I want us to do a science kit for ages eight and up: a bug robot that a child builds at the table and that then walks straight up a window pane. We sell online, about 60,000 a year. Most of our returns are "arrived broken" or "built it and it doesn't work", so it has to survive the parcel and be hard to put together wrong. No steering or reverse needed. Children should be able to see the works turning.

It runs on one AAA cell (LR03, up to 10.5 mm across and 44.5 mm long). It should climb clean vertical glass at 10 mm a second or better, and stay put when it's switched off on the pane. Keep it under 90 g with the cell in, and within 120 x 120 mm and 80 mm off the glass, legs at full stretch included. Children will slap it onto the window, so allow for a 30 N push on its back. Toy rules apply: the cell sits behind a lid that needs a tool, and the lid's screw stays with the lid.

I'd like the kit to cost us under 6 dollars ex works, so think hard before adding anything electrical. Our maker is an injection moulder with small presses. Moulds with side slides are expensive there, so allow one in the whole product, two at the very most. There's no assembly line: the child does the building, so no glue and no soldering. A simple wired harness can come ready made.

## Design

**What the window asks**

At the 90 g limit the weight is 0.88 N. It acts along the glass, but off it, so it also peels the upper feet away. The other load is the child's 30 N push, which may land while only two feet are down: 15 N a leg.

**Holding on and letting go**

1. *Suction cups hold it.* Sticky pads collect dust and come back as returns. A fan drops the bug when the switch goes off. A 25.4 mm cup at 0.1 bar holds 507 mm² x 0.01 N/mm² = 5 N without power.

2. *Each foot vents itself.* Pulling two cups off by force presses the standing legs down just as hard, so all four cranks work against it: 4 x 5 N x 4.4 mm = 88 mN m, more than the motor's stall in point 6. Instead the leg lifts a plug 1.2 mm through a soft bead in the cup. Shut, the bead seals on a 5.2 mm land. Open, it sits over a vent groove of 0.25 x 0.4 mm. Landing shuts it again. A 0.1 mm ridge is there to resist the bug's weight.

**A gait from one motor**

3. *Four driven legs, diagonal pairs in turn.* A motor on each side would add steering that nobody asked for, and cost. The middle two legs are fixed ornaments.

4. *Legs move in a circle without tilting.* A rocking leg would peel its cup. Each leg hangs on two crank pins, 16.3 mm apart. A 17-tooth idler links the two cranks, so they stay parallel where a plain link would be free to flip.

5. *Throw 4.4 mm.* The 5.6 mm pin then just fits on the 14.6 mm journal, which lets each crank go into its window from inside. A turn gives two steps of 8.8 mm. The lifted foot hangs 1.2 mm on its valve and still rises about 7.6 mm.

**Torque from one cell**

6. *Coreless motor, 7 x 20 mm, 253 to 1.* The train is 20/8 x (24/8)^4 x 30/24. At 13,900 rpm the cranks turn at 55 rpm, which is 17.6 mm x 55 / 60 = 16 mm/s without slip.
   - Motor torque is 0.16 mN m running and 0.56 stalled. At 60% efficiency the cranks get 24 and 85 mN m.
   - Lifting 90 g takes 0.88 N x 17.6 mm / 2π = 2.5 mN m.
   - A change of feet is the real load: I estimate 45 to 60 mN m for a tenth of a second.
   - A worm at 30% would leave 0.56 x 253 x 0.3 = 43 mN m, so spur gears it is.

7. *Four identical compound gears on two rods.* Stacked alternately at 8 mm centres, they give 81 to 1 from one mould. A crown gear turns the drive through a right angle, so the motor lies beside the cell. At stall the last mesh carries 85 / 7.5 = 11 N.

8. *No board.* A slide switch and three leads do the job. Motor and cell limit a stall to 1.5 V x 0.8 A = 1.2 W.

**A body that a child can fill**

9. *Two halves split down the middle.* Apart from the motor's, all gear shafts run across the body at several heights, so a level split could not trap them. The right half carries everything in open view; the left closes it with three screws. Both are clear ABS, about 1.1 mm thick.

10. *The long rods place the left half.* They also set the centres of the compound gears. The two ears only stop it turning, through slots, so the halves may shrink unlike.

11. *Acetal cranks run in the ABS windows.* There is 0.12 mm a side and no rolling bearing; oil goes on the rims.

12. *Keyed shafts.* Two cut corners on each driven crank's post let left and right go together only half a turn apart. Front to rear, and for the followers, the child levels timing marks.

13. *The battery box is a module.* It holds cell, motor and switch, and closes the belly. Its bay has a slanted shoulder, because a gear wheel dips to 12.2 mm over the belly, below the bay's 12.8 mm roof.

**The slap on the back**

14. The shell stands on the roof through two sockets with about 28 mm² of contact: 30 / 28 = 1.1 MPa, or 2.1 if the slap lands over one. Ribs under the roof carry it on.
   - If one pin takes a whole leg's 15 N, the foot's offset of 15.9 mm along the body adds 15 x 15.9 / 15.8 = 15 N across it. Together that is 21 N, and 21 N x 2.2 mm on a 5.6 / 3.75 mm tube gives 3.4 MPa.
   - The foot stands 12.5 mm outside the bracket, so the lower bolt is pulled with 15 x 12.5 / 15.8 = 12 N. A solid cross bar takes that on about 2 mm², so with 6 MPa; the fork below it only clicks.

**Making**

- Body, legs, feet, head, shell and box: moulded ABS. Walls are drafted, and steep shut-off faces lean 3 degrees.
- Gears, cranks, idlers and bars: moulded acetal. Pin gates on running faces sit in dimples.
- Cups: moulded TPE, soft enough to strip off the undercut in the stem.
- Only the battery box needs a slide, from the tail, for the motor's bore and the lead groove.
- Contact plates: stamped steel, nickel plated. Spring: coiled.
- Bought: motor, switch, cell, three rods, seven screws and the captive lid screw.

**Leads**

- Red runs from the positive plate to the switch, white from the switch to the motor in a groove under it, black from the motor to the negative plate.
- White and black have spare length, so that the motor can slide in from the tail. No wire enters a leg.

**Assembly**

1. Fit plates, switch and motor in the battery box.
2. Build four feet: plug up through the bell, cap, screw, then the wetted cup until it clicks.
3. Press the eyes into the head.
4. Into the right half: rods, crown gear, driven cranks, white gears, followers, idlers, rings, bars, battery box.
5. Add output gears, left idlers and left cranks with marks level. Oil the rims, put the left half on, try the gauge plate (not in the model yet) and drive the three screws.
6. Fit cell and lid.
7. Fit legs with quarter-turn bolts, slide on the feet, then add middle legs, head and shell.

For service, a foot slides off when its catch is pressed, and the bolts turn back.

**Check against the brief**

The model that follows still lacks two changes named here, one to the valve and one for the crank timing; the kit can't be released without both.

- *Vertical glass:* missed so far. With the centre of mass an estimated 29 mm out at the top of a step and the feet 58.8 mm apart, an upper foot is pulled with 0.88 x 29 / 58.8 = 0.43 N at 90 g, or 0.39 N at 80 g. I estimate that the valve opens at 0.35 to 0.85 N, depending on friction. At low friction the weight alone could open it, so bead and groove must be tuned on the first shots. The ridge must also stand higher than 0.1 mm, until the lowest opening pull clears 0.43 N, and the vent groove must be smaller: the highest pull then reaches 0.85 x 0.43 / 0.35 = 1.04 N, and a pair's second foot opens against the first cup, which I reckon still pulls with about 1 N as it vents. Both sizes are to be worked out, since each change of feet will then take more torque, and tried with the landing feet's push on top of the weight.
- *10 mm/s:* 16 without slip; to be tested. A tired cell is a weak spot: at 1.2 V the drive stalls at about 67 mN m. The new valve's change of feet must be worked out to stay below that.
- *Stays on when off:* missed so far, by the same valve margin: switched off in mid-step, the bug hangs on one upper foot. The cups need no power; leakage is to be tested. But the train has no brake, and the weight turns the cranks back with up to 0.88 N x 4.4 mm = 3.9 mN m: whether friction holds that is to be worked out before release.
- *90 g:* my first allowance was 65 g. The pieces with an alkaline cell add up to about 80 g; to be weighed.
- *120 x 120 x 80 mm:* met, about 101 x 100 mm and 67 mm with a leg fully raised.
- *30 N push:* sockets, pins and bolts see 6 MPa at most; ABS yields at about 40. On two feet the push can also turn the cranks back with up to 2 x 15 N x 4.4 mm = 132 mN m, more than a motor stall. That puts 132 / 1.25 / 6 = 18 N on compound-gear teeth 2 mm wide; their root stress must be worked out, and the teeth widened if it's too high. Gears, roof, leg arms and blades are to be tested.
- *Cell size:* met; the bay is 10.7 mm across at the cell's middle, and a 44.5 mm cell leaves the spring 3 mm.
- *Cell lid:* met, with a captive cross-head screw: its 1.7 mm thread can't slip back through the lid's 1.35 mm hole.
- *No glue or soldering by the child:* met; the harness comes wired.
- *Slides:* met, one.
- *Hard to build wrong:* missed so far. Left to right is keyed; front to rear and the followers can still be a tooth out. The kit needs a gauge plate, located on the body, to try on the crank pins of both sides before the body is screwed shut. On the pins alone it would pass a tooth out from front to rear, for the cranks can turn until each end is 6° off; held by the body, it finds each pin 4.4 mm x sin 6° = 0.46 mm out of place, and whether that beats the play in windows, keys and teeth is to be tried. That costs one more small moulding. Its seat on the body and its holes are to be worked out: the left pins stand inward when the right ones stand outward, and a plate with holes for both would also pass one end half a turn out.
- *Visible works:* met, clear body.
- *Parcel:* to be drop tested.
- *6 dollars:* not costed; that's due before release. One motor, no board, repeated gears and a single slide serve it.

design.py (build123d, millimetres) builds the pieces and their assembly, and ends with product, the parts list, where each made piece names the folder of its shop programs. Its other words: bodies: what moves as one, the first standing still; joins: how the copies of a body hold; joints: a tree, each at 0 in the pose drawn; stops: copies that meet at the end of a range; loops: pins that close a linkage; couples: gears, screws, belts and cables; cables: drawn only; order: each copy with the way it comes from, and how far; show: about six seconds of the product at work; set: formed after fitting; yearly: how many are made in a year; spec: the ratings, loads, sizes and flows of such a product; drives: what moves each axis; tolerances: datums, sizes and fits that matter, by piece. Part 1 of 3:

FILE: design.py
"""Wall-climbing bug: one motor and one AAA cell walk it up glass on four vented suction feet."""

import functools
import math

from build123d import *


# Moulding
DRAFT = 1.0  # outside walls, degrees
CORE_DRAFT = 0.6  # bores, ribs and pegs, degrees
LEAST_DRAFT = 0.5  # walls that must stay square, degrees
SHUT_OFF = 3  # where one half of a mould shuts on the other, degrees
WALL = 1.1
RIB = 1.0
COVE = WALL / 2  # radius of inside corners between walls
LEAD = 0.3  # lead-in chamfers
PLAY = 0.12  # a side, in running fits
FLOAT = 0.1  # end play, and a side in keyed joints
CLOSE = 0.02  # play in seats that place the battery box or the head
GRIP = 0.04  # a side, in the motor's slit cradle
SNUG = 0.01  # of the diameter, in the seats of the rods and the motor's shaft
SLIT = 1.0  # between springy jaws
GATE_DIMPLE = (1.8, 0.4)  # sinks a pin gate's scar below a running face

# Screws and rods
SCREW_D, SCREW_L, SCREW_PITCH = 1.7, 8, 0.45  # length and pitch
LID_SCREW_L, LID_SHANK = 5, (1.2, 2)  # driven through the lid's pilot hole, it stays there on its plain shank
SCREW_HEAD_D, SCREW_HEAD_H = 3.2, 1.4
PILOT_D, CLEAR_D, SPOT_D = 1.35, 1.9, 3.5
ROD_D, LONG_ROD_L, SHORT_ROD_L, ROD_SEAT = 1.5, 24, 10, 2
ROD_PLAY, ROD_POSITION = 0.05, 0.09  # the long rods' play in the left half, and the zone that their seats lie in

# Teeth: 20/8 x (24/8)^4 x 30/24 = 253 to 1
MODULE, PRESSURE, BACKLASH = 0.5, 20, 0.05  # backlash: off each tooth
SHIFT = 0.3  # profile shift, plus on pinions and output gears, minus on the white wheels
PINION_Z, WHEEL_Z, OUTPUT_Z, CRANK_Z, IDLER_Z, CROWN_Z = 8, 24, 30, 30, 17, 20
DEDENDUM, PINION_TIP, WHEEL_TIP, OUTPUT_TIP = 1.35, 2.6, 6.4, 8.1  # long teeth: contact ratio over 1.1 with the play of bores and rods taken up
STAGE = MODULE * (PINION_Z + WHEEL_Z) / 2
IDLER_REACH = MODULE * (CRANK_Z + IDLER_Z) / 2

# Axes across the body, as (y, height over the belly); the front ones mirror the rear ones
BELLY = 12
THROW = 4.4
CRANK_STEP = 4  # a follower stands this much further out than its driven crank
CRANK_SPAN = 2 * IDLER_REACH * math.sin(math.pi * 11.5 / (CRANK_Z + IDLER_Z))  # 11.5 pitches round the idler keep both pins parallel
DRIVE = Vector(MODULE * (OUTPUT_Z + WHEEL_Z) / 2, 25.2)
FOLLOW = DRIVE + Vector(CRANK_STEP, -math.sqrt(CRANK_SPAN**2 - CRANK_STEP**2))
IDLER = (DRIVE + FOLLOW) / 2 + (FOLLOW - DRIVE).normalized().rotate(Axis.Z, 90) * math.sqrt(IDLER_REACH**2 - CRANK_SPAN**2 / 4)
UPPER_ROD = Vector(0, DRIVE.Y)
LOWER_ROD = UPPER_ROD + Vector(0, -STAGE).rotate(Axis.Z, -34)
SHORT_ROD = LOWER_ROD + Vector(0, -STAGE).rotate(Axis.Z, 11)
MID_SCREW = Vector(5.6, 17)

# Body halves; depths count from the split plane
SIDE, SIDE_IN, PANEL = 14, 12.8, 13.3
DRUMS = [(DRIVE, 9.9, 8.5, 8.7), (FOLLOW, 9.6, 8.4, 8.55), (IDLER, 6.25, 4.6, 5.25)]  # centre, radius at the split, on the side face, inside
DRUM_EDGE = 12.9
NOSE = [  # depth, then the outline of one end
    (0, [(29.4, 0), (32, 17), (29.8, 22.3), (24.3, 29.8), (13.5, 30)]),
    (7.3, [(28.6, 0), (31, 17), (29, 22), (23.2, 28.3), (13.5, 28.5)]),
    (12.6, [(26.1, 0), (27.5, 17), (26, 21), (22, 26), (13.5, 26.2)]),
]
TOP = 35.4
BRIDGE = [(19, 0), (19, 28), (15, 34.5), (12.5, TOP)]
NOTCH = [(6.6, -0.5), (4.6, 5.2)]
GROOVE = (1.2, 2.3)  # height of the battery box's end tabs
EAR, EAR_D, EAR_T, EAR_PIN_D = Vector(31.6, 4), 4.6, 1.6, 2
EAR_SLIP = 0.15  # each way, in the left ears' slots
PEG_D, PEG_L, PEG_CORE = 6, 4.4, 2.2
PEG_FLAT, JAW_L = 0.7, 5.6  # each peg spreads the jaws of a slit socket until they lie along its taper; a flat keeps the head straight
BACK_RIB, BACK_RIB_Y = (1.3, 2.2), 9
MOTOR_STOP = (7, 1.9)  # depth of its tip, height over the motor's axis
NOSE_PEG, BACK_PEG_Y = Vector(32.1, 14), 9.6
AXLE_D, AXLE_END, AXLE_CORE_D = 5.2, 10.9, 3  # idler pegs
AXLE_NECK_D = 4.85  # between the idlers, where peg and spacer ring pass the output gear's teeth
POST_D, POST_CORE_D, ROD_BOSS_D = 4.2, 2.2, 3.5

# Cranks, idlers and cross shafts
JOURNAL_D, CRANK_IN, CRANK_FACE, CRANK_OUT = 14.6, 10.9, 1.8, 14.1
SHROUD_D, SHROUD_T = 16, 0.5  # a plain thrust ring between the teeth and the wall
CRANK_DISH_D, CRANK_DISH, GATE_PAD_D = 11.6, 1.2, 3.8
PIN_D, PIN_END = 5.6, 18.4
LOCK_D, LOCK_LEDGE, KEYWAY_W, CLICK_POCKET_D = 3.75, 1.2, 1.8, 1.3  # the bolt's chamber in the pin
KEY, KEY_L, KEY_CORNER = (3, 5), 5.5, 0.8  # post of a driven crank; two cut corners let it in one way only
BAR, BAR_L, BAR_STOP = (5.1, 7.1), 24, 0.8
HUB_END = 11.9
IDLER_FLANGE_D, IDLER_FLANGE_T, IDLER_HUB_D = 9.6, 0.9, 6.9
IDLER_GATE = 4.2  # radius, outside the spacer ring
RING_D, RING_L = 6.8, 2 * (CRANK_IN - IDLER_FLANGE_T - 2 * FLOAT)
BOLT_D, BOLT_H, BOLT_BEVEL, BOLT_SLOT = 8.2, 2.8, 1.1, (1.2, 1.5)
BOLT_FACETS, BOLT_FLATS = 8, 8
BOLT_NECK_D, BOLT_BAR = 2.2, (3.6, 1.6, 1)
BOLT_L, BOLT_FORK, NIB_D, NIB_PITCH, NIB_Z = 6.4, 1.6, 1.2, 2.9, (5.3, 5.7)  # the fork's nibs click in at a quarter turn

# Reduction; x of each back face
WHEEL_FACE, WHITE_L, WHITE_X, GEAR_BORE = 2, 6, -7.4, 1.6
WHITE_STEP = WHITE_L / 2 + 0.025
OUTPUT_X, OUTPUT_FACE = 1.5, 2.3
WHITE_GATE, OUTPUT_GATE = 3.9, (BAR[0] + RIB) / 2  # radii
CROWN_X, CROWN_D, CROWN_T, CROWN_TOOTH_H, CROWN_L = -9.8, 12, 1.1, 1.05, 6.9
CROWN_HUB_D, CROWN_HUB_END = 2.8, 7.2
CROWN_TOOTH = [(4.9, 1.04, 0.32), (5.4, 1.28, 0.26), (5.9, 1.52, 0.14)]  # radius, thickness at the root and at the tip

# Motor, switch and cell
MOTOR_D, MOTOR_L, MOTOR_SHAFT_D, MOTOR_SHAFT_L, MOTOR_NOSE_D = 7, 20, 1, 5, 2.5
MOTOR = Vector(-6, SHORT_ROD.X + 8.1, SHORT_ROD.Y)  # middle of the front face, over the belly
MOTOR_PINION_L, KNURL_D, KNURL_L, KNURL_RIDGES = 4.2, 1.08, 3, 8
SLIDE_SWITCH_L, SLIDE_SWITCH_W, SLIDE_SWITCH_H, SLIDE_SWITCH_TRAVEL = 8.5, 3.7, 3.5, 2
SLIDE_SWITCH_LEVER, SLIDE_SWITCH_LEVER_X, SLIDE_SWITCH_LEVER_Y = 3, 2, 1.5
SLIDE_SWITCH_PITCH, SLIDE_SWITCH_PIN, SLIDE_SWITCH_PIN_L = 2.5, 0.6, 3.2
SWITCH_SIZE = (SLIDE_SWITCH_W, SLIDE_SWITCH_L)
SWITCH = Vector(-7.8, -12.5, 2.2)  # middle of the face that the lever leaves
SWITCH_SLOT_W, SWITCH_HOOK_W, SWITCH_BARB = 2.3, 2.2, 0.4
CELL_D, CELL_L, CELL_BUTTON = 10.3, 44.3, (3.7, 1.2)
CELL = Vector(4.2, 0, 6.4)
WIRE_D = 0.8

# Battery box and lid; the bay takes an IEC LR03 cell, 10.5 x 44.5 at most
BOX_L, BOX_W, BOX_H, BOX_RIM = 51, 21.3, 12.8, 4.5
OPENING = (BOX_L / 2 + 1.5 * FLOAT, BOX_W / 2 + 2 * FLOAT)  # half length and half width of its room in the belly
BAY_W, BAY_L, BAY_SHOULDER, BAY_SLOPE = 10.8, 49, 8.4, 0.94
WHEEL_RELIEF = (5, 0.2)  # length and depth of a flat in the bay's shoulder, under the third white wheel
SIDE_TAB_Y, SIDE_TAB, END_TAB = 16.9, (1.5, 7.3), (5.6, 2)
LUG_X, LUG_D, LUG_H, LUG_HOLE_D, LUG_ROOT, LUG_KEY = 18.1, 7, 3.6, 4.2, (14.6, 9.6), (1.4, 1.1)
CHEEK, PAD_L = (3.6, 4.55), 10  # a cheek under each half's notch stops the box rolling, and pads back the follower cranks
LID_T, LID_TAB_Y, LID_TAB_W, LID_TAB_L = 1, 19.2, 5.6, 1.3
LID_WINDOW = (LID_TAB_W + 0.4, WALL + LID_T + 0.5)
LID_SCREW_X, LID_BOSS_D, LID_BOSS_H = 11.3, 3.8, 5
CRADLE_Y, CRADLE_SLIT, WIRE_SLIT = (8, 23), 2, 1.3
WIRE_GROOVE = (1.8, MOTOR_D / 2 + WIRE_D)  # its middle beside the motor's axis, and its floor under it
SPARE_Y = (-19.5, 13.5)  # where the spare length of the white and the black lead turns back
PLATE_T, PLATE_W, PLATE_H, PLATE_CORNER, PLATE_RADIUS = 0.3, 9.7, 9.7, 3.1, 0.4
TAB_W, TAB_FLAT, TAB_SLOT = 2, 2.2, 0.7  # each plate's tab is bent down on the roof
TAB_KNEE = BOX_H - CELL.Z - PLATE_T
TAB_END = TAB_KNEE + math.pi / 2 * 1.5 * PLATE_T + TAB_FLAT  # before bending
DIMPLE_D, DIMPLE_H = 2, 0.7  # on the negative plate its foot centres the spring
SPRING_D, SPRING_WIRE, SPRING_FREE, SPRING_COILS = 4.2, 0.4, 5.5, 3  # it bears within the flat negative contact of an IEC LR03 cell, 4.3 across at least
PLATE_Y = BAY_L / 2 - 0.1
SPRING_L = 2 * (PLATE_Y - PLATE_T) - DIMPLE_H - CELL_L

# Legs, in their own plane: x outward from the foot's axis, y up from the glass, z the thickness
FOOT_X, FOOT_Y, SPLAY, MID_LEG_X = 28.8, 29.4, 40, 30.1
BLADE_CENTRE, BLADE_CROWN = (-56, 4.8), [(75.3, 1.65), (72.6, 5.7), (68.2, 8.1)]  # the outer face is turned about that centre
BLADE_SPINE = [(76.2, 0), (76.05, 1.25)]  # it stands proud of the flanks
BLADE_BACK = [(-2.2, 56.9), (2.5, 48.3), (3.7, 38.1), (12.6, 23), (18.1, 2.9)]  # two arcs that meet at the elbow
BLADE_WIDTH = [(2, 1.6), (20, 5.4), (38.1, 8), (59.5, 0.6)]  # height, half width
BLADE_WEB = 1.5
BLADE_POCKETS = [
    [(2.6, 52.6), (5, 43.6), (9.8, 42.3), (6.5, 47.6)],
    [(5.1, 42.4), (5.3, 39.1), (12.7, 36.4), (10.7, 40.7)],
    [(6.3, 37.6), (9.8, 32.2), (14.9, 30.7), (13.4, 34.6)],
    [(10.8, 30.8), (13.5, 26), (16.8, 24.7), (15.5, 29.1)],
    [(14.2, 24.6), (19, 12.8), (18.4, 18), (17.2, 23.1)],
]
STRAP, STRAP_HALF = [(9.8, 30), (9.8, 20.7), (13.8, 16.5), (16.3, 11.9), (17.3, 12.7), (14.8, 17.3), (11, 21.2), (11, 29)], 3.2
TRUSS_HALF, TRUSS_WEB = 2.5, 0.6
SPIKE = [(0.3, 25.5), (-2.3, 25.5), (-6.4, 40.4), (-7.7, 40.4)]
TRUSS = [*SPIKE, (-10.3, 27.4), (-7.8, 19.5), (7.4, 19.5), (8.3, 32.5), (4.9, 37.3)]
TRUSS_RIBS = [((-10, 32.8), (-4, 32.8)), ((-4.6, 32.6), (-10, 27)), ((-10.3, 25.8), (-2, 25.8)), ((-2.2, 25.4), (-6, 19.8)),
              ((0.3, 25.4), (5, 19.8)), ((0, 25.7), (7.8, 24.7)), ((2.6, 31.8), (8, 28.3))]
MID_TRUSS = [*SPIKE, (-9.8, 31), (-8.2, 17.4), (2.8, 17.4), (8, 32.5), (4.9, 37.3)]
MID_RIBS = [((-10, 32.8), (-4, 32.8)), ((-4.6, 32.6), (-9, 26)), ((-9.2, 25.8), (-2, 25.8)), ((-2, 25.4), (-7.6, 18)),
            ((-1.2, 25.4), (2.4, 17.8)), ((0, 25.3), (5.6, 25.1)), ((2.6, 31.8), (6.8, 28.6))]
ARM, ARM_HALF, ARM_SLOT = (-20, -9.3, 27.1, 32.3), 2.4, (-13.3, -10.9)
BRACKET_IN, BRACKET_T, BRACKET_W, BRACKET_POCKET = 14.3, 4, 8.4, (7.6, 5.8, 2.8)
SEAT_D, SEAT_TOP_D, SEAT_LOW, SEAT_TOP, SEAT_RIB, SEAT_RIB_PITCH = 11.6, 10.4, 19.5, 21.1, 0.6, 2.2
HOOK_LOW, HOOK_OUT, HOOK_LEAD = 16.7, 7.1, (0.8, 0.4)  # lead-in
KEEPER = (4.9, 1.7)  # reach and half length of the pads that the foot's catch and stops straddle
HEEL_END, HEEL_TOP, HEEL_POCKET = -7.5, 19.4, (-11.4, -9.1)
FINGER_T, FINGER_SLIT, FINGER_ROOT, FINGER_TIP, FINGER_BARB, FINGER_RAMP = 0.9, 0.7, 18.4, 1.5, 0.3, 25

# Feet
CUP_D, CUP_LIP, CUP_RISE, STEM_D, STEM_LOW, STEM_TOP = 25.4, 0.6, 2.5, 11, 4, 11.7
STEM_BORE, STEM_END_D, STEM_TAPER = 8.2, 9.8, 8.5  # from that height the stem narrows, so that its top has room to spread
LIP_W, LIP_H, LIP_LEAD = 0.6, 2, (0.5, 1)  # a lip inside the stem's top clicks over three barbs on the bell's guide, far above the valve
BARBS, BARB_TOP, BARB_RAMP, BARB_GAP = 3, STEM_TOP - LIP_H - 1.5 * FLOAT, 25, 2
CHAMBER_D, SHELF = 7.6, (3.2, 4.2)
SLEEVE_D, SLEEVE_T, SLEEVE_TOP, BEAD = 5.7, 0.6, 6.5, (5.6, 6.05, 6.2)  # the valve's soft sleeve and the heights of its bead
BELL_D, BELL_RIM, BELL_EDGE, NECK_D, NECK_LOW, NECK_TOP = 29, 2.3, 3.8, 13.4, 5.9, 14.8
GUIDE_D, GUIDE_TOP, WELL_D, AIR_SLOT = 6.2, 16, 10, (1, 0.5)
PANEL_DEPTH, NECK_PANEL = 0.15, (6, 2.8, 7)  # widths at the top and the bottom, lower edge
SKIRT_RIBS, SKIRT_PANELS, SKIRT_PANEL_ARC = 8, 4, 66
LIFT = 1.2  # the valve's stroke
LAND_D, LAND, BEAD_SQUEEZE = 5.2, (5.9, 6.7), 0.15  # the bead seals on this land of the plug
RIDGE_H, RIDGE_RAMP, RIDGE_TAPER, VENT = 0.1, 20, 12, (0.25, 0.4)  # width and depth of the vent groove
RIDGE_Z = LAND[0] - RIDGE_H / math.tan(math.radians(RIDGE_RAMP))
PLUG_TIP, PLUG_CORE = 3.8, (3, 2.5)
SPOOL_D, SPOOL_FLATS, SPOOL_TOP, SPOOL_MOUTH = 4, 3.6, 16.5, 2.5
SPOOL_SLOT = (1.5, 1)  # width and depth; the cap's two lugs stand in it and hold the plug while its screw is driven
CAP_D, CAP_FLATS, CAP_FLANGE_D, CAP_FLANGE_FLATS, CAP_NECK, CAP_TOP = 12.2, 10.2, 13, 12.1, 17.9, 18.9
CAP_BOSS_D, CAP_SPOT = 5.3, 17.4
TONGUE, TONGUE_SLIT, TONGUE_ROOT = (3.3, 4.4), 0.6, -2.4  # radii of the cap's curved spring
CATCH_X, CATCH_H, CATCH_L = (2.6, 3.45), 0.4, 1

# Head, about its socket: x across, y up, z forward
BIG_EYE, SMALL_EYES = (0, 12.2), [(8.15, 9.3), (8.15, 1.3)]
BIG_TUBE = dict(eye=9.6, bezel=11.4, tube=13.4, root=14.4, seat=7.3, step=8.9, front=9.6, dome=1.5)
SMALL_TUBE = dict(eye=4.2, bezel=5.9, tube=7.3, root=8, seat=5.7, step=7.4, front=8.2, dome=0.8)
HOOD_BACK = [(0, -5.7), (9.3, -1.9), (10.7, 3), (12.3, 10.2), (12.3, 14.2), (5.5, 17.2)]
HOOD_FRONT = [(0, -5.2), (8.7, -1.6), (9.8, 3), (9.9, 9.4), (9.3, 12.4), (4, 15.2)]
HEAD_BACK, HEAD_NAPE, FACE_Z, FACE_SLOPE, FACE_BEVEL = -3.1, [(7.5, 0.5), (12.5, -3)], 7.8, 0.22, 0.7
EYE_BACK, EYE_WEB, EYE_SHOULDER = 1.2, 4.3, 0.35
EYE_PLAY, EYE_CRUSH, EYE_RIBS, EYE_RIB_L = 0.06, 0.045, 3, 1.2  # only sharp ribs grip, so a thumb seats the pair with 25 N
EYE_TAIL_W, BIG_TAIL, PAIR_TAIL = 2.4, -1.85, -1.5  # the tails stop on the body's nose
EYE_PAIR = [(0, way * (SMALL_EYES[0][1] - SMALL_EYES[1][1]) / 2) for way in (1, -1)]
PAIR_GATE = Vector(0, EYE_PAIR[0][1] + SMALL_TUBE["eye"] / 2, SMALL_TUBE["seat"])  # a flat on one shoulder keeps the gate's scar off the head

# Back shell: rows fan out about a line across the body; each gives its tilt, then the radius at SHELL_RAYS from the crest
SHELL_PIVOT, SHELL_WALL, SHELL_RAYS = 32, 1.4, (0, 10, 20, 30, 42, 56, 73)
SHELL_ROWS = [
    (-80, 31.6, 31.4, 30.9, 30, 28.7, 27.3, 26.1),
    (-66, 30.8, 30.7, 30.3, 29.6, 28.6, 27.3, 26.2),
    (-52, 28.4, 28.3, 27.9, 27.6, 27.8, 27.5, 26.4),
    (-38, 27.5, 27.1, 26.1, 25.4, 26, 27.3, 26.6),
    (-24, 27.5, 26.8, 24.9, 24, 24.7, 27.2, 26.9),
    (-10, 27.4, 26.5, 24.3, 23.3, 24.1, 27, 27.1),
    (4, 27.7, 26.8, 24.6, 23.4, 24.4, 27.3, 27.1),
    (18, 29.1, 28, 25.7, 24.7, 25.8, 28, 27.1),
    (32, 30.7, 29.8, 28, 27.3, 28.3, 28.8, 27.1),
    (46, 33, 32.6, 31.9, 31.4, 30.8, 29.2, 27),
    (60, 35.4, 35.7, 35.4, 34, 31.8, 29.1, 26.9),
    (74, 35.5, 35.5, 35.1, 33.6, 31.2, 28.7, 26.8),
    (88, 34.6, 34.4, 33.7, 32.3, 30.3, 28.3, 26.7),
]
SHELL_PLAN = [  # one side's edge, as arcs through three points
    [(0, -27.9), (7.2, -25.5), (13.1, -19)],
    [(13.1, -19), (15.2, -12.7), (22.2, -6.2)],
    [(22.2, -6.2), (25, -3.6), (28, -1.8)],
    [(28, -1.8), (28.2, -1), (28, -0.2)],
    [(28, -0.2), (23.4, 4.2), (19.4, 10.4)],
    [(19.4, 10.4), (18.3, 16), (19.6, 23)],
    [(19.6, 23), (17, 32), (0, 38)],
]
SHELL_HEM = [(8, 42.4), (28, 39.6)]  # y and height of the lower edge
SHELL_PLATES = [  # raised along the crest; one side of each, as arcs
    [[(0, -26.7), (5, -25.4), (9.1, -21.7)], [(9.1, -21.7), (4.8, -20.5), (0, -17.6)]],
    [[(0, -12.7), (8.1, -9.9), (11.5, -6.8)], [(11.5, -6.8), (6.5, -5.2), (0, -2.6)]],
    [[(0, 5), (7.2, 8.1), (12.9, 11.3)], [(12.9, 11.3), (6.6, 13.2), (0, 16)]],
]
SHELL_PANELS = [  # wedges sunk in each flank, between two arcs from their tip
    [[(11.3, 0.3), (16, 4.2), (23, 8.9)], [(11.3, 0.3), (16.8, 0.6), (29, -1.2)]],
    [[(9.2, 20.6), (13.9, 22.7), (21, 24.8)], [(9.2, 20.6), (15.6, 16.3), (20.5, 11.5)]],
]
RELIEF = 0.22

UP = (Align.CENTER, Align.CENTER, Align.MIN)
DOWN = (Align.CENTER, Align.CENTER, Align.MAX)


def lean(length, angle=CORE_DRAFT):
    """What a drafted wall moves over that length."""
    return abs(length) * math.tan(math.radians(angle))


def both_sides(half):
    """A closed outline, anticlockwise, from its right half."""
    return [*half, *[(-x, y) for x, y in reversed(half) if x]]


def oblong(x0, x1, y0, y1):
    return [(x0, y0), (x1, y0), (x1, y1), (x0, y1)]


def centred(size, grow=0.0):
    return oblong(-size[0] / 2 - grow, size[0] / 2 + grow, -size[1] / 2 - grow, size[1] / 2 + grow)


def inset(points, by):
    """The outline moved inward, with sharp corners."""
    corners = [Vector(*p) for p in points]
    hand = math.copysign(1, sum(a.cross(b).Z for a, b in zip(corners, corners[1:] + corners[:1])))
    moved = []
    for before, here, after in zip(corners[-1:] + corners[:-1], corners, corners[1:] + corners[:1]):
        first, second = (Vector(0, 0, hand).cross((b - a).normalized()) for a, b in ((before, here), (here, after)))
        spot = here + (first + second) * (by / (1 + first.dot(second)))
        moved.append((spot.X, spot.Y))
    return moved


def outline(points, plane=Plane.XY):
    return plane * Face(Wire.make_polygon([Vector(*p) for p in points]))


def stacked(*rows, plane=Plane.XY):
    """A faceted solid through (height, outline) rows."""
    with BuildPart() as solid:
        loft([outline(points, plane.offset(height)) for height, points in rows], ruled=True)
    return solid.part


def drafted(points, start, end, angle=CORE_DRAFT, plane=Plane.XY):
    """A prism that narrows from start to end; with a negative angle it widens."""
    return stacked((start, points), (end, inset(points, lean(end - start, angle))), plane=plane)


def turned(profile, arc=360):
    """A (radius, height) profile turned about z."""
    with BuildPart() as solid:
        revolve(outline(profile, Plane.XZ), Axis.Z, arc)
    return solid.part


def boss(d, start, end, angle=CORE_DRAFT, tip=0.0):
    """A round boss or core pin of diameter d at start that narrows to its end, where it may be chamfered."""
    r, way = d / 2 - lean(end - start, angle), math.copysign(1, end - start)
    return turned([(0, start), (d / 2, start), *([(r, end - way * tip)] if tip else []), (r - tip, end), (0, end)])


def bore(d, mouth, floor, angle=0.0, lead=LEAD):
    """A hole with a lead-in at its mouth."""
    way = math.copysign(1, floor - mouth)
    return turned([(0, mouth), (d / 2 + lead, mouth), (d / 2, mouth + way * lead), (d / 2 - lean(floor - mouth, angle), floor), (0, floor)])


def flatted(d, flats, start, end, angle=0.0):
    """A round boss with two flats across x."""
    return boss(d, start, end, angle) & drafted(centred((flats, 2 * d)), start, end, angle)


def gate_dimple(face, way):
    """Sunk from that face, the way given along z."""
    return boss(GATE_DIMPLE[0], face, face + way * GATE_DIMPLE[1], 20)


def teeth(count, shift=0.0, tip=None, turn=0.0, round_root=False):
    """Involute teeth, the first on +x unless turned by a share of the pitch; a round root joins two flanks in one arc."""
    pitch = MODULE * count / 2
    base, root = pitch * math.cos(math.radians(PRESSURE)), pitch - MODULE * (DEDENDUM - shift)
    tip, start = tip or pitch + MODULE * (1 + shift), max(base, root)
    thick = MODULE * (math.pi / 2 + 2 * shift * math.tan(math.radians(PRESSURE))) - BACKLASH

    def spot(tooth, r, flank):
        roll = [math.tan(a) - a for a in (math.radians(PRESSURE), math.acos(min(base / r, 1)))]
        angle = (tooth + turn) * 2 * math.pi / count + flank * (thick / 2 / pitch + roll[0] - roll[1])
        return (r * math.cos(angle), r * math.sin(angle))

    edges, radii = [], (start, 0.6 * start + 0.4 * tip, tip)
    gap = math.radians(Vector(spot(0, root, 1)).get_angle(Vector(spot(1, root, -1)))) / 2
    heel = root * math.cos(gap) / (1 - math.sin(gap)) if round_root else root
    for k in range(count):
        edges += [Edge.make_three_point_arc(*[spot(k, r, flank) for r in radii]) for flank in (-1, 1)]
        first, last = spot(k, heel, 1), spot(k + 1, heel, -1)
        edges += [Edge.make_line(spot(k, tip, -1), spot(k, tip, 1)), Edge.make_three_point_arc(first, spot(k + 0.5, root, 0), last) if round_root else Edge.make_line(first, last)]
        edges += [Edge.make_line(spot(k, heel, flank), spot(k, start, flank)) for flank in (-1, 1) if start > heel]
    return Face(Wire(edges))


# ---------------------------------------------------------------- body


@functools.cache
def tub(share):
    """A body half as a solid: share 0 is its outside, 1 its room."""
    wall, start = WALL * share, -share
    with BuildPart() as solid:
        add(stacked(*[(depth - wall * bool(k) + start * (not k), inset(inset(both_sides(half), wall * 1.05), lean(depth))) for k, (depth, half) in enumerate(NOSE)]))
        bridge = inset(both_sides(BRIDGE), wall)
        add(stacked((start, bridge), (PANEL - wall - 0.7, inset(bridge, lean(PANEL, DRAFT))), (PANEL - wall, inset(bridge, lean(PANEL, DRAFT) + 0.7 - 0.4 * share))))
        for centre, outer, face, inner in DRUMS:
            r, top = outer + (inner - outer) * share, SIDE + (SIDE_IN - SIDE) * share
            rim = [(r - lean(SIDE, DRAFT), top)] if share else [(r - lean(SIDE, DRAFT), DRUM_EDGE), (face, top)]
            with Locations((centre.X, centre.Y), (-centre.X, centre.Y)):
                add(turned([(0, start), (r, start), *rim, (0, top)]))
    return solid.part


def pair(point):
    return [(point.X, point.Y), (-point.X, point.Y)]


def belly_opening(below):
    """The room for the battery box and its side tabs, from that far below the belly; its edges lean, for the mould shuts off along them."""
    rooms = [(0, OPENING[0], 0, OPENING[1]), *[(x, SIDE_TAB[1] / 2 + FLOAT, OPENING[1] - 1, BOX_W / 2 + SIDE_TAB[0] + CLOSE) for x in (SIDE_TAB_Y, -SIDE_TAB_Y)]]
    with BuildPart() as opening:
        for x, half, start, end in rooms:
            with BuildSketch(Plane.XZ.offset(below)):
                with Locations((x, start)):
                    Trapezoid(2 * (half + lean(end - start, SHUT_OFF)), end - start, 90 - SHUT_OFF, align=(Align.CENTER, Align.MIN))
            extrude(amount=-below - GROOVE[1])
    return opening.part


@functools.cache
def body_half():
    """What both halves share; x runs along the body, y up from the belly, z outward."""
    open_l, open_w = OPENING
    with BuildPart() as half:
        add(tub(0))
        split(bisect_by=Plane((0, 0, 0), z_dir=(0, 1, -lean(1))), keep=Keep.TOP)  # belly
        add(tub(1), mode=Mode.SUBTRACT)
        for end in (1, -1):  # grooves for the end tabs of the battery box
            ledge = drafted(oblong(end * open_l, end * NOSE[0][1][0][0], GROOVE[1] + FLOAT, GROOVE[1] + FLOAT + WALL + 2 * lean(open_w)), open_w, 0)
            add(ledge & tub(0.5))
        add(belly_opening(1), mode=Mode.SUBTRACT)
        extrude(outline(both_sides(NOTCH)), SIDE, dir=(0, 0, 1), mode=Mode.SUBTRACT)
        with Locations(*pair(DRIVE), *pair(FOLLOW)):  # crank windows
            add(bore(JOURNAL_D + 2 * PLAY, SIDE_IN, SIDE, lead=FLOAT), mode=Mode.SUBTRACT)
        with Locations(*pair(EAR)):
            add(boss(EAR_D, 0, EAR_T, DRAFT, LEAD))
        with Locations(*pair(Vector(BACK_RIB_Y, TOP - WALL - 0.5))):  # ribs take the hand's push on the shell
            add(drafted(centred(BACK_RIB), PANEL - WALL + 0.2, 0, LEAST_DRAFT))
    return half.part


def peg(flat=0):
    """A tapered push peg along z from its root, cored through along y; it may have a flat on +x (1) or -x (-1)."""
    with BuildPart() as solid:
        add(boss(PEG_D, 0, PEG_L, DRAFT, PEG_FLAT + FLOAT))
        with Locations((0, 0, -1.2)):
            Cylinder(PEG_D / 2, 1.2, align=UP)
        with Locations((0, 0, -2)):
            Box(PEG_D, PEG_D, 2, align=(Align.CENTER, Align.MAX, Align.MIN), mode=Mode.SUBTRACT)  # room for the other half's wall
        if flat:
            split(bisect_by=Plane((flat * (PEG_D / 2 - PEG_FLAT), 0, 0), z_dir=(flat, 0, lean(1, LEAST_DRAFT))), keep=Keep.BOTTOM)
        core = oblong(-PEG_CORE / 2, PEG_CORE / 2, 0.9, PEG_L - RIB)
        for way in (1, -1):
            add(drafted(core, 0, way * PEG_D, -DRAFT, Plane.XZ), mode=Mode.SUBTRACT)
    return solid.part


def socket(depth, flat=False):
    """The room of a socket for a peg, along z from its mouth; two slits part it into springy jaws, and it may have a flat on +y."""
    r = PEG_D / 2
    with BuildPart() as room:
        add(bore(PEG_D - FLOAT, 0, depth, LEAST_DRAFT))
        if flat:
            split(bisect_by=Plane((0, r - PEG_FLAT + CLOSE, 0), z_dir=(0, 1, lean(1, LEAST_DRAFT))), keep=Keep.BOTTOM)
        add(drafted(centred((2 * (r + WALL + LEAD), SLIT)), 0, JAW_L))
    return room.part


def idler_peg():
    """A journal for the right idler, then a neck for the spacer ring; the left idler runs on a boss of the other half."""
    root, step, r, neck = SIDE_IN + 0.1, CRANK_IN - IDLER_FLANGE_T, AXLE_D / 2, AXLE_NECK_D / 2
    tip = neck - lean(step + AXLE_END, LEAST_DRAFT)
    return turned([(0, root), (r, root), (r - lean(root - step, LEAST_DRAFT), step + LEAD), (neck, step), (tip, LEAD - AXLE_END), (tip - LEAD, -AXLE_END), (0, -AXLE_END)])


def make_right_half():
    floor = PANEL - WALL
    upper, lower, short, middle = [(-p.X, p.Y) for p in (UPPER_ROD, LOWER_ROD, SHORT_ROD, MID_SCREW)]
    with BuildPart() as half:
        add(body_half())
        with Locations(*pair(IDLER)):  # idler pegs, which take the screws
            add(idler_peg())
            add(boss(AXLE_CORE_D, SIDE, -AXLE_END + SCREW_L + RIB), mode=Mode.SUBTRACT)
        with Locations(middle):
            add(boss(POST_D, floor + 0.1, -AXLE_END))
            add(boss(POST_CORE_D, PANEL, -AXLE_END + SCREW_L + RIB), mode=Mode.SUBTRACT)
        with Locations(*pair(IDLER), middle):
            add(bore(PILOT_D + lean(SCREW_L), -AXLE_END, -AXLE_END + SCREW_L, CORE_DRAFT), mode=Mode.SUBTRACT)
        with Locations(upper):  # rod bosses
            add(boss(ROD_BOSS_D, floor + 0.1, FLOAT - WHITE_X - WHITE_STEP))
        with Locations(lower):  # the first white wheel runs 0.25 clear of the upper boss
            add(boss(2 * WHEEL_TIP + 0.5, 3 * FLOAT - WHITE_X, -WHITE_X - WHITE_STEP, -CORE_DRAFT) & Pos(Vector(upper) - Vector(lower)) * boss(2 * ROD_BOSS_D, 0, floor), mode=Mode.SUBTRACT)
            add(boss(ROD_BOSS_D, floor + 0.1, FLOAT - WHITE_X))
        with Locations(short):
            add(boss(ROD_BOSS_D, floor + 0.1, FLOAT / 2 - CROWN_X))
        for spot, x in ((upper, WHITE_X + WHITE_STEP), (lower, WHITE_X), (short, CROWN_X)):
            with Locations(spot):
                add(boss(ROD_D + FLOAT / 2, LONG_ROD_L / 2 - ROD_SEAT, -x, -CORE_DRAFT), mode=Mode.SUBTRACT)
                add(bore(ROD_D * (1 - SNUG), LONG_ROD_L / 2 - ROD_SEAT, LONG_ROD_L / 2, lead=FLOAT / 5), mode=Mode.SUBTRACT)
        depth, height, end = MOTOR_STOP[0], MOTOR.Z + MOTOR_STOP[1], MOTOR.Y + MOTOR_L + FLOAT  # a rib behind the motor
        add(drafted(oblong(-NOSE_PEG.X, -end, height, height + WALL), floor + 0.5, depth, LEAST_DRAFT) & tub(0.5))
        with Locations(*pair(EAR)):
            add(boss(EAR_PIN_D, 0, -EAR_T, tip=LEAD))
        for end in (1, -1):  # pegs for head, tail and shell
            add(Plane((end * NOSE_PEG.X, NOSE_PEG.Y, 0), x_dir=(0, end, 0), z_dir=(end, 0, 0)) * peg(end))
            add(Plane((end * BACK_PEG_Y, TOP + FLOAT, 0), x_dir=(-1, 0, 0), z_dir=(0, 1, 0)) * peg())
    return half.part


def make_left_half():
    floor, screws = PANEL - WALL, [*pair(IDLER), (MID_SCREW.X, MID_SCREW.Y)]
    with BuildPart() as half:
        add(body_half())
        with Locations(*screws):
            add(boss(AXLE_D + 0.02, SIDE_IN + 0.1, AXLE_END, tip=LEAD))
            add(boss(SPOT_D, SIDE, AXLE_END + RIB), mode=Mode.SUBTRACT)
            Hole(CLEAR_D / 2)
        for spot, wheels in ((UPPER_ROD, 3), (LOWER_ROD, 2)):  # rod sockets
            end = WHITE_X + wheels * WHITE_STEP + WHITE_L + FLOAT
            with Locations(spot):
                add(boss(ROD_BOSS_D, floor + 0.1, end))
                add(bore(ROD_D + ROD_PLAY + 2 * lean(floor - end, LEAST_DRAFT), end, floor, LEAST_DRAFT), mode=Mode.SUBTRACT)
        # The long rods place this half. The ears only keep it from turning: their slots point at the rods, so the halves may shrink unlike.
        with BuildSketch(Plane.XY.offset(2 * FLOAT)) as slots:
            for ear in map(Vector, pair(EAR)):
                SlotCenterPoint(ear, ear + ((UPPER_ROD + LOWER_ROD) / 2 - ear).normalized() * EAR_SLIP, EAR_PIN_D + FLOAT)
        extrude(amount=EAR_T - 2 * FLOAT, mode=Mode.SUBTRACT)
        extrude(slots.sketch, -2 * FLOAT, taper=-45, mode=Mode.SUBTRACT)  # lead-in
    return half.part


def make_spacer_ring():
    """Keeps the two idlers of a peg against their cranks."""
    with BuildPart() as ring:
        add(boss(RING_D, -RING_L / 2, RING_L / 2, LEAST_DRAFT))
        add(boss(AXLE_NECK_D + 1.5 * FLOAT, -RING_L / 2, RING_L / 2, LEAST_DRAFT), mode=Mode.SUBTRACT)
    return ring.part


# ---------------------------------------------------------------- gears


@functools.cache
def crank(turn):
    """Gear, thrust ring, journal and pin on +x; z = 0 is the inner face."""
    face, end = CRANK_OUT - CRANK_IN, PIN_END - CRANK_IN
    with BuildPart() as disc:
        extrude(teeth(CRANK_Z, tip=SHROUD_D / 2 - FLOAT / 2, turn=turn), CRANK_FACE - SHROUD_T, dir=(0, 0, 1))
        add(boss(SHROUD_D, CRANK_FACE - SHROUD_T, CRANK_FACE, 0))
        add(boss(JOURNAL_D, CRANK_FACE, face, 0, 0.2))
        add(boss(CRANK_DISH_D, 0, CRANK_DISH, 3), mode=Mode.SUBTRACT)
        with Locations((THROW, 0)):
            add(boss(PIN_D, face, end, 0, LEAD))
            Hole(LOCK_D / 2)  # the bolt's bar goes in between two ledges and turns under them
            for way in (1, -1):
                add(boss(PIN_D - 2 * LEAD - FLOAT, end - LOCK_LEDGE, end, 0) & drafted(oblong(-PIN_D, PIN_D, way * KEYWAY_W / 2, way * PIN_D), 0, end, 0))
            Hole(BOLT_NECK_D / 2 + FLOAT)
            with GridLocations(0, NIB_PITCH, 1, 2):
                Cylinder(CLICK_POCKET_D / 2, face - 0.2, align=UP, mode=Mode.SUBTRACT)
        extrude(outline([(-4.6, 0), (1.2, -0.35), (1.2, 0.35)], Plane.XY.offset(face)), 0.2, dir=(0, 0, -1), mode=Mode.SUBTRACT)  # timing mark
    return disc.part


def key_outline():
    (x, y), cut = centred(KEY)[2], KEY_CORNER
    return both_sides([(x, -y), (x, y - cut), (x - cut, y)])


def make_follower_crank():
    with BuildPart() as follower:
        add(crank(0.5))
        add(boss(GATE_PAD_D, CRANK_DISH, 0, 3))
        add(gate_dimple(0, 1), mode=Mode.SUBTRACT)
    return follower.part


def make_driven_crank():
    post, tip = key_outline(), CRANK_DISH - KEY_L
    with BuildPart() as driven:
        add(crank(0))
        add(stacked((CRANK_DISH, post), (tip + LEAD, inset(post, lean(KEY_L))), (tip, inset(post, lean(KEY_L) + LEAD))))
    return driven.part


def make_coupler_bar():
    """A keyed sleeve that holds a left and a right crank half a turn apart; z = 0 is the shoulder for the output gear."""
    ends, hole = (-BAR_L / 2 - OUTPUT_X, BAR_L / 2 - OUTPUT_X), inset(key_outline(), 0.05)
    with BuildPart() as bar:
        for end in ends:
            add(drafted(centred(BAR), 0, end, LEAST_DRAFT))
        add(drafted(centred((BAR[0] + 2 * BAR_STOP, KEY[0])), 0, -RIB))
        for end in ends:
            add(drafted(hole, 0, end, -LEAST_DRAFT), mode=Mode.SUBTRACT)
    return bar.part


def make_output_gear():
    length = HUB_END - OUTPUT_X
    with BuildPart() as gear:
        extrude(teeth(OUTPUT_Z, SHIFT, OUTPUT_TIP), OUTPUT_FACE, dir=(0, 0, 1))
        add(drafted(centred(BAR, RIB + 0.05), OUTPUT_FACE, length))
        chamfer(gear.edges().filter_by(lambda e: e.length > length / 2 and e.center().Z > OUTPUT_FACE + 1 and e.center().Z < length - 1), 0.9)
        add(drafted(centred(BAR, 0.05), 0, length, LEAST_DRAFT), mode=Mode.SUBTRACT)
        with Locations((OUTPUT_GATE, 0)):
            add(gate_dimple(length, -1), mode=Mode.SUBTRACT)
    return gear.part


def make_idler():
    """The flange overlaps both cranks and holds them in their windows; the hub passes their thrust rings."""
    face, end = IDLER_FLANGE_T + CRANK_FACE - SHROUD_T, IDLER_FLANGE_T + CRANK_FACE + FLOAT
    with BuildPart() as idler:
        Cylinder(IDLER_FLANGE_D / 2, IDLER_FLANGE_T, align=UP)
        extrude(teeth(IDLER_Z), face, dir=(0, 0, 1))
        add(boss(IDLER_HUB_D, face, end))
        add(bore(AXLE_D + 2 * FLOAT, end, 0, lead=0.15), mode=Mode.SUBTRACT)
        with Locations((IDLER_GATE, 0)):
            add(gate_dimple(0, 1), mode=Mode.SUBTRACT)
    return idler.part


def make_white_gear():
    with BuildPart() as gear:
        extrude(teeth(WHEEL_Z, -SHIFT, WHEEL_TIP, round_root=True), WHEEL_FACE, dir=(0, 0, 1))
        extrude(teeth(PINION_Z, SHIFT, PINION_TIP), WHITE_L, dir=(0, 0, 1))
        add(bore(GEAR_BORE, 0, WHITE_L), mode=Mode.SUBTRACT)
        with Locations((WHITE_GATE, 0)):
            add(gate_dimple(0, 1), mode=Mode.SUBTRACT)
    return gear.part


def make_crown_gear():
    rows = [(r, [(-root / 2, CROWN_T), (root / 2, CROWN_T), (tip / 2, CROWN_T + CROWN_TOOTH_H), (-tip / 2, CROWN_T + CROWN_TOOTH_H)]) for r, root, tip in CROWN_TOOTH]
    with BuildPart() as gear:
        Cylinder(CROWN_D / 2, CROWN_T, align=UP)
        with PolarLocations(0, CROWN_Z):
            add(stacked(*rows, plane=Plane.YZ))
        extrude(teeth(PINION_Z, SHIFT, PINION_TIP), CROWN_L, dir=(0, 0, 1))
        add(boss(CROWN_HUB_D, CROWN_L, CROWN_HUB_END))  # runs against the battery box's stop
        add(bore(GEAR_BORE, 0, CROWN_HUB_END), mode=Mode.SUBTRACT)
    return gear.part


def make_motor_pinion():
    with BuildPart() as pinion:
        extrude(teeth(PINION_Z, SHIFT, PINION_TIP), MOTOR_PINION_L, dir=(0, 0, 1))
        add(bore(MOTOR_SHAFT_D * (1 - SNUG), 0, MOTOR_PINION_L, lead=0.2), mode=Mode.SUBTRACT)
    return pinion.part


def make_locking_bolt():
    """A quarter-turn bolt; z = 0 is the face that bears on the crank pin. A solid cross bar holds the leg on, and a fork below it only clicks."""
    r, neck, (length, width, height) = BOLT_D / 2, LOCK_LEDGE + FLOAT, BOLT_BAR
    reach, nib, bend = BOLT_FLATS / 2 / math.cos(math.pi / BOLT_FACETS), NIB_D / 2, -neck - height - 2 * FLOAT
    facets = [(reach * math.cos(k * math.tau / BOLT_FACETS), reach * math.sin(k * math.tau / BOLT_FACETS)) for k in range(BOLT_FACETS)]
    with BuildPart() as bolt:
        add(turned([(0, 0), (r - LEAD, 0), (r, LEAD), (r, BOLT_H - BOLT_BEVEL), (r - BOLT_BEVEL, BOLT_H), (0, BOLT_H)]))
        add(stacked((0, facets), (BOLT_H - BOLT_BEVEL, facets), (BOLT_H, inset(facets, BOLT_BEVEL))), mode=Mode.INTERSECT)
        add(boss(BOLT_NECK_D, 0, -neck - height, 0))
        add(boss(length, -neck, -BOLT_L, 0, 0.2) & drafted(centred((BOLT_D, width)), -neck, -BOLT_L, 0))
        with GridLocations(NIB_PITCH, 0, 2, 1):
            add(turned([(0, 0.1 - BOLT_L), (0.1, 0.1 - BOLT_L), (nib, -NIB_Z[1]), (nib, -NIB_Z[0]), (0.1, nib - NIB_Z[0]), (0, nib - NIB_Z[0])]))
        slot = oblong(-BOLT_SLOT[0] / 2, BOLT_SLOT[0] / 2, BOLT_H - BOLT_SLOT[1], BOLT_H + 1)
        fork = both_sides([(BOLT_FORK / 2, -BOLT_L - 1), (BOLT_FORK / 2, bend), (BOLT_FORK / 2 - LEAD, bend + LEAD)])
        for way in (1, -1):
            add([drafted(cut, 0, way * BOLT_D, -CORE_DRAFT, Plane.XZ) for cut in (slot, fork)], mode=Mode.SUBTRACT)
    return bolt.part


# ---------------------------------------------------------------- battery box

BAY_X = (CELL.X - BAY_W / 2, CELL.X + BAY_W / 2)
STRIP_X = BAY_X[0] - WALL  # the strip for motor and switch ends at the bay's wall


def bay_shoulder(share):
    """The slanted side of the bay's roof, facing inward: share 0 is its outside, 1 its inside."""
    return Plane((STRIP_X + WALL * share, 0, BAY_SHOULDER + 0.4 * RIB * (1 - share)), z_dir=(1, 0, -BAY_SLOPE))


def bay(share):
    """The cell's tunnel as a solid: share 0 is its outside, 1 its room."""
    wall = RIB * (1 - share)
    x0, x1 = STRIP_X + WALL * share, BOX_W / 2 + (BAY_X[1] - BOX_W / 2) * share
    roof = BOX_H - RIB + wall
    with BuildPart() as solid:
        extrude(outline(oblong(x0, x1, -BAY_L / 2 - wall, BAY_L / 2 + wall)), roof, taper=LEAST_DRAFT)
        split(bisect_by=bay_shoulder(share), keep=Keep.TOP)
        fillet(solid.edges().filter_by(lambda e: e.center().Z > 1 and (share == 1 or e.center().X > x0 + 1)), COVE + wall)
    return solid.part

def cradle_cores():
    """The motor's bore, which the slit cradle grips, the groove for the white lead in its floor, and the hollow beneath both."""
    rear = Plane((MOTOR.X, 0, MOTOR.Z), x_dir=(-1, 0, 0), z_dir=(0, 1, 0))
    low, r = WALL - MOTOR.Z, MOTOR_D / 2
    wall, (aside, floor) = MOTOR.X - STRIP_X, WIRE_GROOVE
    groove = drafted(oblong(-aside - WIRE_SLIT / 2, -aside + WIRE_SLIT / 2, -floor, 0), CRADLE_Y[1], CRADLE_Y[0], LEAST_DRAFT, rear)
    channel = [(wall, low), (r, low), (r, -r), (0, -floor - RIB), (wall, -floor - RIB)]
    front = [(wall if old[0] == wall else x, y) for old, (x, y) in zip(channel, inset(channel, lean(CRADLE_Y[1] - CRADLE_Y[0])))]
    with BuildPart() as way:
        add(stacked((CRADLE_Y[1], channel), (CRADLE_Y[0], front), plane=rear))
        corners = way.edges().filter_by(lambda e: e.length > MOTOR_D + RIB).sort_by(Axis.X)
        fillet([*corners[:2], corners[-2:].sort_by(Axis.Z)[-1]], COVE)  # the fourth stays square for the lid's tab
    return [rear * bore(MOTOR_D - 2 * GRIP, CRADLE_Y[1], CRADLE_Y[0], lead=0.2), groove, way.part]


def tray_corners(box):
    """The inside corners of the tray for switch and wires, between its floor, its rim and the bay."""
    def within(edge):
        spot = edge.center()
        return RIB - BOX_W / 2 - FLOAT < spot.X < STRIP_X + FLOAT and RIB - BOX_L / 2 - FLOAT < spot.Y < CRADLE_Y[0] - FLOAT and WALL - FLOAT < spot.Z < BOX_RIM - FLOAT
    return box.edges().filter_by(within)


def make_battery_box():
    """x and y as in the product, z up from the belly; the bay opens downward."""
    x0, half_l = -BOX_W / 2, BOX_L / 2
    with BuildPart() as box:
        add(bay(0))
        add(drafted(oblong(x0, STRIP_X + 0.5, -half_l, half_l), 0, WALL, LEAST_DRAFT))
        add(drafted(oblong(x0, x0 + RIB, -half_l, CRADLE_Y[0] + 1), 0, BOX_RIM, LEAST_DRAFT))
        add(drafted(oblong(x0, STRIP_X + 0.5, -half_l, RIB - half_l), 0, BOX_RIM, LEAST_DRAFT))
        # motor cradle, slit along its top, and the stop for the motor's face
        r = MOTOR.X - x0
        add(drafted(oblong(x0, MOTOR.X + r, *CRADLE_Y), 0, MOTOR.Z, LEAST_DRAFT))
        fillet(tray_corners(box.part), COVE)
        add(Plane((MOTOR.X, 0, MOTOR.Z), z_dir=(0, 1, 0)) * boss(2 * r - 0.2, CRADLE_Y[0] + 0.1, CRADLE_Y[1] - 0.1, 0))
        add(cradle_cores(), mode=Mode.SUBTRACT)
        add(drafted(oblong(MOTOR.X - CRADLE_SLIT / 2, MOTOR.X + CRADLE_SLIT / 2, CRADLE_Y[0] - 1, CRADLE_Y[1] + 1), MOTOR.Z, MOTOR.Z + r, -DRAFT), mode=Mode.SUBTRACT)
        add(drafted(oblong(x0 + 0.5, MOTOR.X + 1, MOTOR.Y - WALL, MOTOR.Y), 0, MOTOR.Z - PINION_TIP - 0.2, LEAST_DRAFT))
        # a fork takes the short rod's free end and stops its gear
        face, rod_end, half = CROWN_X + CROWN_HUB_END + FLOAT - lean(SHORT_ROD.Y), SHORT_ROD_L - LONG_ROD_L / 2 + FLOAT, ROD_D / 2 + FLOAT
        with Locations((0, SHORT_ROD.X)):
            add(drafted(oblong(face, 1, -half - 1.2, half + 1.2), 0, SHORT_ROD.Y + half))
            add(drafted(oblong(face - 1, rod_end, -half, half), SHORT_ROD.Y - half, BOX_H, -CORE_DRAFT), mode=Mode.SUBTRACT)
        # the third white wheel runs clear of the bay's shoulder
        with BuildPart(mode=Mode.SUBTRACT):
            add(drafted(oblong(STRIP_X, CELL.X, LOWER_ROD.X - WHEEL_RELIEF[0] / 2, LOWER_ROD.X + WHEEL_RELIEF[0] / 2), SHORT_ROD.Y + half, BOX_H, -SHUT_OFF))
            split(bisect_by=bay_shoulder(0).offset(WHEEL_RELIEF[1]), keep=Keep.BOTTOM)
        # switch pocket, finger recess and lever slot; a hook at each end takes the finger's push
        (wide, long), top = SWITCH_SIZE, SWITCH.Z + SLIDE_SWITCH_H + FLOAT
        end, tip = long / 2 + FLOAT / 2, long / 2 - SWITCH_BARB
        hook = [(end + lean(top), 0), (end + WALL + lean(top), 0), (end + RIB, top), (end + 0.4, top + 0.8), (end, top + 0.8), (tip, top + 0.2), (tip, top), (end, top)]
        with Locations((SWITCH.X, SWITCH.Y)):
            add(drafted(centred((wide + 2 * RIB, long - 0.3)), 0, BOX_RIM + 0.5, LEAST_DRAFT))
            add(stacked(*[(z, centred((wide + gap, long))) for z, gap in ((SWITCH.Z, 0), (BOX_RIM + 0.2, 2 * lean(BOX_RIM)), (BOX_RIM + 0.5, 0.5))]), mode=Mode.SUBTRACT)
            for way in (1, -1):
                add(drafted([(way * y, z) for y, z in hook], -wide, wide, 0, Plane.YZ) & drafted(centred((SWITCH_HOOK_W, 2 * long)), 0, 2 * top, SHUT_OFF))
            add(drafted(centred(SWITCH_SIZE), 0, SWITCH.Z - WALL, 10), mode=Mode.SUBTRACT)
            Box(SWITCH_SLOT_W, 2 * (end + lean(top)), WALL, align=UP, mode=Mode.SUBTRACT)
            Box(SWITCH_SLOT_W, long, SWITCH.Z, align=UP, mode=Mode.SUBTRACT)
        # tabs into the body halves, and lugs for the middle legs
        for way in (1, -1):
            with Locations((STRIP_X + END_TAB[0] / 2 + 0.2, way * (half_l + END_TAB[1] / 2 - 0.25), GROOVE[0])):
                Box(END_TAB[0] - 0.4, END_TAB[1] + 0.5, GROOVE[1] - GROOVE[0], align=UP)
            with Locations([(way * (BOX_W + SIDE_TAB[0] - 0.5) / 2, y, 0) for y in (SIDE_TAB_Y, -SIDE_TAB_Y)]):
                Box(SIDE_TAB[0] + 0.5, SIDE_TAB[1], RIB, align=UP)
            root, half = LUG_ROOT[0], LUG_ROOT[1] / 2
            arm = [(BOX_W / 2 - 0.5, -half), (root, -half), (LUG_X - 1.5, 1.2 - half * 0.8), (LUG_X - 1.5, half * 0.8 - 1.2), (root, half), (BOX_W / 2 - 0.5, half)]
            add(drafted([(way * x, y) for x, y in arm], 0, LUG_H))
            with Locations((way * LUG_X, 0)):
                add(boss(LUG_D, 0, LUG_H))
                add(bore(LUG_HOLE_D + 2 * lean(LUG_H), LUG_H, 0, CORE_DRAFT), mode=Mode.SUBTRACT)
            roots = [(way * x, side * y, LUG_H / 2) for x, y in ((BOX_W / 2, half), arm[3]) for side in (1, -1)]  # the arm's four inside corners
            fillet([box.edges().sort_by(lambda e: (e.center() - Vector(at)).length)[0] for at in roots], COVE)
            with Locations((way * (LUG_X + LUG_D / 2), 0, LUG_H)):
                Box(LUG_D / 2, LUG_KEY[0] + FLOAT, LUG_KEY[1] + FLOAT, align=DOWN, mode=Mode.SUBTRACT)
            for y in (-1, 1):
                add(drafted(oblong(way * BOX_W / 2, way * (root - 0.4), y * LID_BOSS_D / 2, y * CHEEK[0]), LUG_H, WALL + LID_T, DRAFT), mode=Mode.SUBTRACT)
                add(drafted(oblong(way * (BOX_W / 2 - 0.5), way * (CRANK_IN - FLOAT), y * (FOLLOW.X - PAD_L / 2), y * (FOLLOW.X + PAD_L / 2)), 0, BOX_RIM))
            roof = NOTCH[1][1] - FLOAT / 2
            cheek = [(BOX_W / 2 - 0.5, LUG_H), (SIDE, LUG_H), (SIDE, roof - 0.4), (PANEL, roof), (BOX_W / 2 - 0.5, roof)]
            add(drafted([(way * x, z) for x, z in cheek], -CHEEK[0], -CHEEK[1], 0, Plane.XZ))
        with Locations((LID_SCREW_X, 0)):
            add(boss(LID_BOSS_D + 0.2, LID_T, LID_BOSS_H))
        add(bay(1), mode=Mode.SUBTRACT)
        # the lid's ear and screw
        with Locations((LID_SCREW_X, 0)):
            Cylinder(LID_BOSS_D / 2 + 0.5, LID_T, align=UP, mode=Mode.SUBTRACT)
            Box(LID_BOSS_D, LID_BOSS_D + 1, LID_T, align=(Align.MAX, Align.CENTER, Align.MIN), mode=Mode.SUBTRACT)
            add(bore(PILOT_D, LID_SHANK[1] - 0.2, LID_BOSS_H, lead=0.2), mode=Mode.SUBTRACT)
            Cylinder(CLEAR_D / 2, LID_SHANK[1] - 0.2, align=UP, mode=Mode.SUBTRACT)
        for way in (1, -1):
            with Locations((STRIP_X, way * LID_TAB_Y, 0)):  # windows for the lid's tabs
                Box(RIB + 0.5, *LID_WINDOW, align=(Align.MIN, Align.CENTER, Align.MIN), mode=Mode.SUBTRACT)
            if way < 0:  # this tab lies on the tray's floor, so the corner's radius stops short of it
                with Locations((STRIP_X, -LID_TAB_Y, WALL)):
                    Box(LID_TAB_L, LID_WINDOW[0], LID_T, align=(Align.MAX, Align.CENTER, Align.MIN), mode=Mode.SUBTRACT)
            face = BAY_L / 2 - PLATE_T - 0.2
            for wall, reach in ((BAY_X[0] - 0.5, BAY_X[0] + 1.2), (BAY_X[1] + 0.5, BAY_X[1] - 1.2)):  # ribs that hold the contact plates
                add(drafted(oblong(wall, reach, way * (face - 1.2), way * face), BOX_H, LID_T, LEAST_DRAFT) & bay(0.5))
            with Locations((CELL.X, way * (BAY_L / 2 - TAB_SLOT / 2), BOX_H)):  # slot for a plate's tab, and slit for its lead
                Box(TAB_W + 0.3, TAB_SLOT, 2 * RIB + 1, mode=Mode.SUBTRACT)
            add(drafted(oblong(CELL.X - WIRE_SLIT / 2, CELL.X + WIRE_SLIT / 2, way * (BAY_L / 2 - 1), way * (half_l + 1)), 0, BOX_H, -LEAST_DRAFT), mode=Mode.SUBTRACT)
    return box.part


def make_battery_lid():
    with BuildPart() as lid:
        with Locations((CELL.X, 0)):
            Box(BAY_W - 2 * FLOAT, BAY_L - 2 * FLOAT, LID_T, align=UP)
        fillet(lid.edges().filter_by(Axis.Z), COVE)
        with Locations((LID_SCREW_X, 0)):
            Cylinder(LID_BOSS_D / 2 + LEAD, LID_T, align=UP)
            Box(LID_BOSS_D, LID_BOSS_D + 2 * LEAD, LID_T, align=(Align.MAX, Align.CENTER, Align.MIN))
            Hole(PILOT_D / 2)
        tip, riser, top = STRIP_X - LID_TAB_L, STRIP_X + LEAD, WALL + LID_T + FLOAT
        hook = [(riser, 0), (riser + RIB, 0), (riser + RIB, top), (tip, top), (tip, WALL + FLOAT), (riser, WALL + FLOAT)]
        for y in (LID_TAB_Y, -LID_TAB_Y):
            extrude(outline(hook, Plane.XZ.offset(y)), LID_TAB_W / 2, both=True)
    return lid.part


def plate_outline():
    """A contact plate's blank about the cell's axis, with its solder tab up."""
    w, h, tab = PLATE_W / 2, PLATE_H / 2, TAB_W / 2
    return both_sides([(w, -h), (w, h - PLATE_CORNER), (w - PLATE_CORNER, h), (tab, h), (tab, TAB_END)])


def plate_blank():
    r = DIMPLE_D / 2
    with BuildPart() as plate:
        with BuildSketch() as blank:
            Polygon(*plate_outline(), align=None)
            fillet(blank.vertices(), PLATE_RADIUS)
        extrude(amount=PLATE_T)
        with Locations((0, 0, PLATE_T)):
            Cone(r + DIMPLE_H, r, DIMPLE_H, align=UP)
        Cone(r + DIMPLE_H, r, DIMPLE_H, align=UP, mode=Mode.SUBTRACT)
    return plate.part


def make_contact_plate():
    """As it sits: its tab has come through the box's roof and is bent down on it."""
    with BuildPart() as plate:
        add(plate_blank())
        split(bisect_by=Plane.XZ.offset(-TAB_KNEE), keep=Keep.TOP)
        revolve(plate.faces().sort_by(Axis.Y)[-1], Axis((0, TAB_KNEE, 2 * PLATE_T), (1, 0, 0)), 90)
        extrude(outline(oblong(-TAB_W / 2, TAB_W / 2, TAB_KNEE + PLATE_T, TAB_KNEE + 2 * PLATE_T), Plane.XY.offset(2 * PLATE_T)), TAB_FLAT, dir=(0, 0, 1))
        fillet(plate.edges().filter_by(Axis.Y).group_by(Axis.Z)[-1], PLATE_RADIUS)
    return plate.part


def make_contact_spring():
    with BuildPart() as spring:
        Cylinder(SPRING_D / 2, SPRING_L, align=UP)
        Hole(SPRING_D / 2 - SPRING_WIRE)
    return spring.part


# ---------------------------------------------------------------- legs


def blade_side(z):
    """The blade's room in side view at thickness z; its hollow back leans for draft."""
    tip, upper, elbow, lower, toe = [Vector(x + lean(z, 2), y) for x, y in BLADE_BACK]
    tip, toe = tip - Vector(0, lean(z, 3)), toe + Vector(0, lean(z, 2))
    with BuildSketch(Plane.XY.offset(z)) as side:
        with BuildLine():
            ThreePointArc(tip, upper, elbow)
            ThreePointArc(elbow, lower, toe)
            Polyline(toe, toe + (6, 0), tip + (27, 3), tip + (2.4, 3), tip)
        make_face()
    return side.sketch
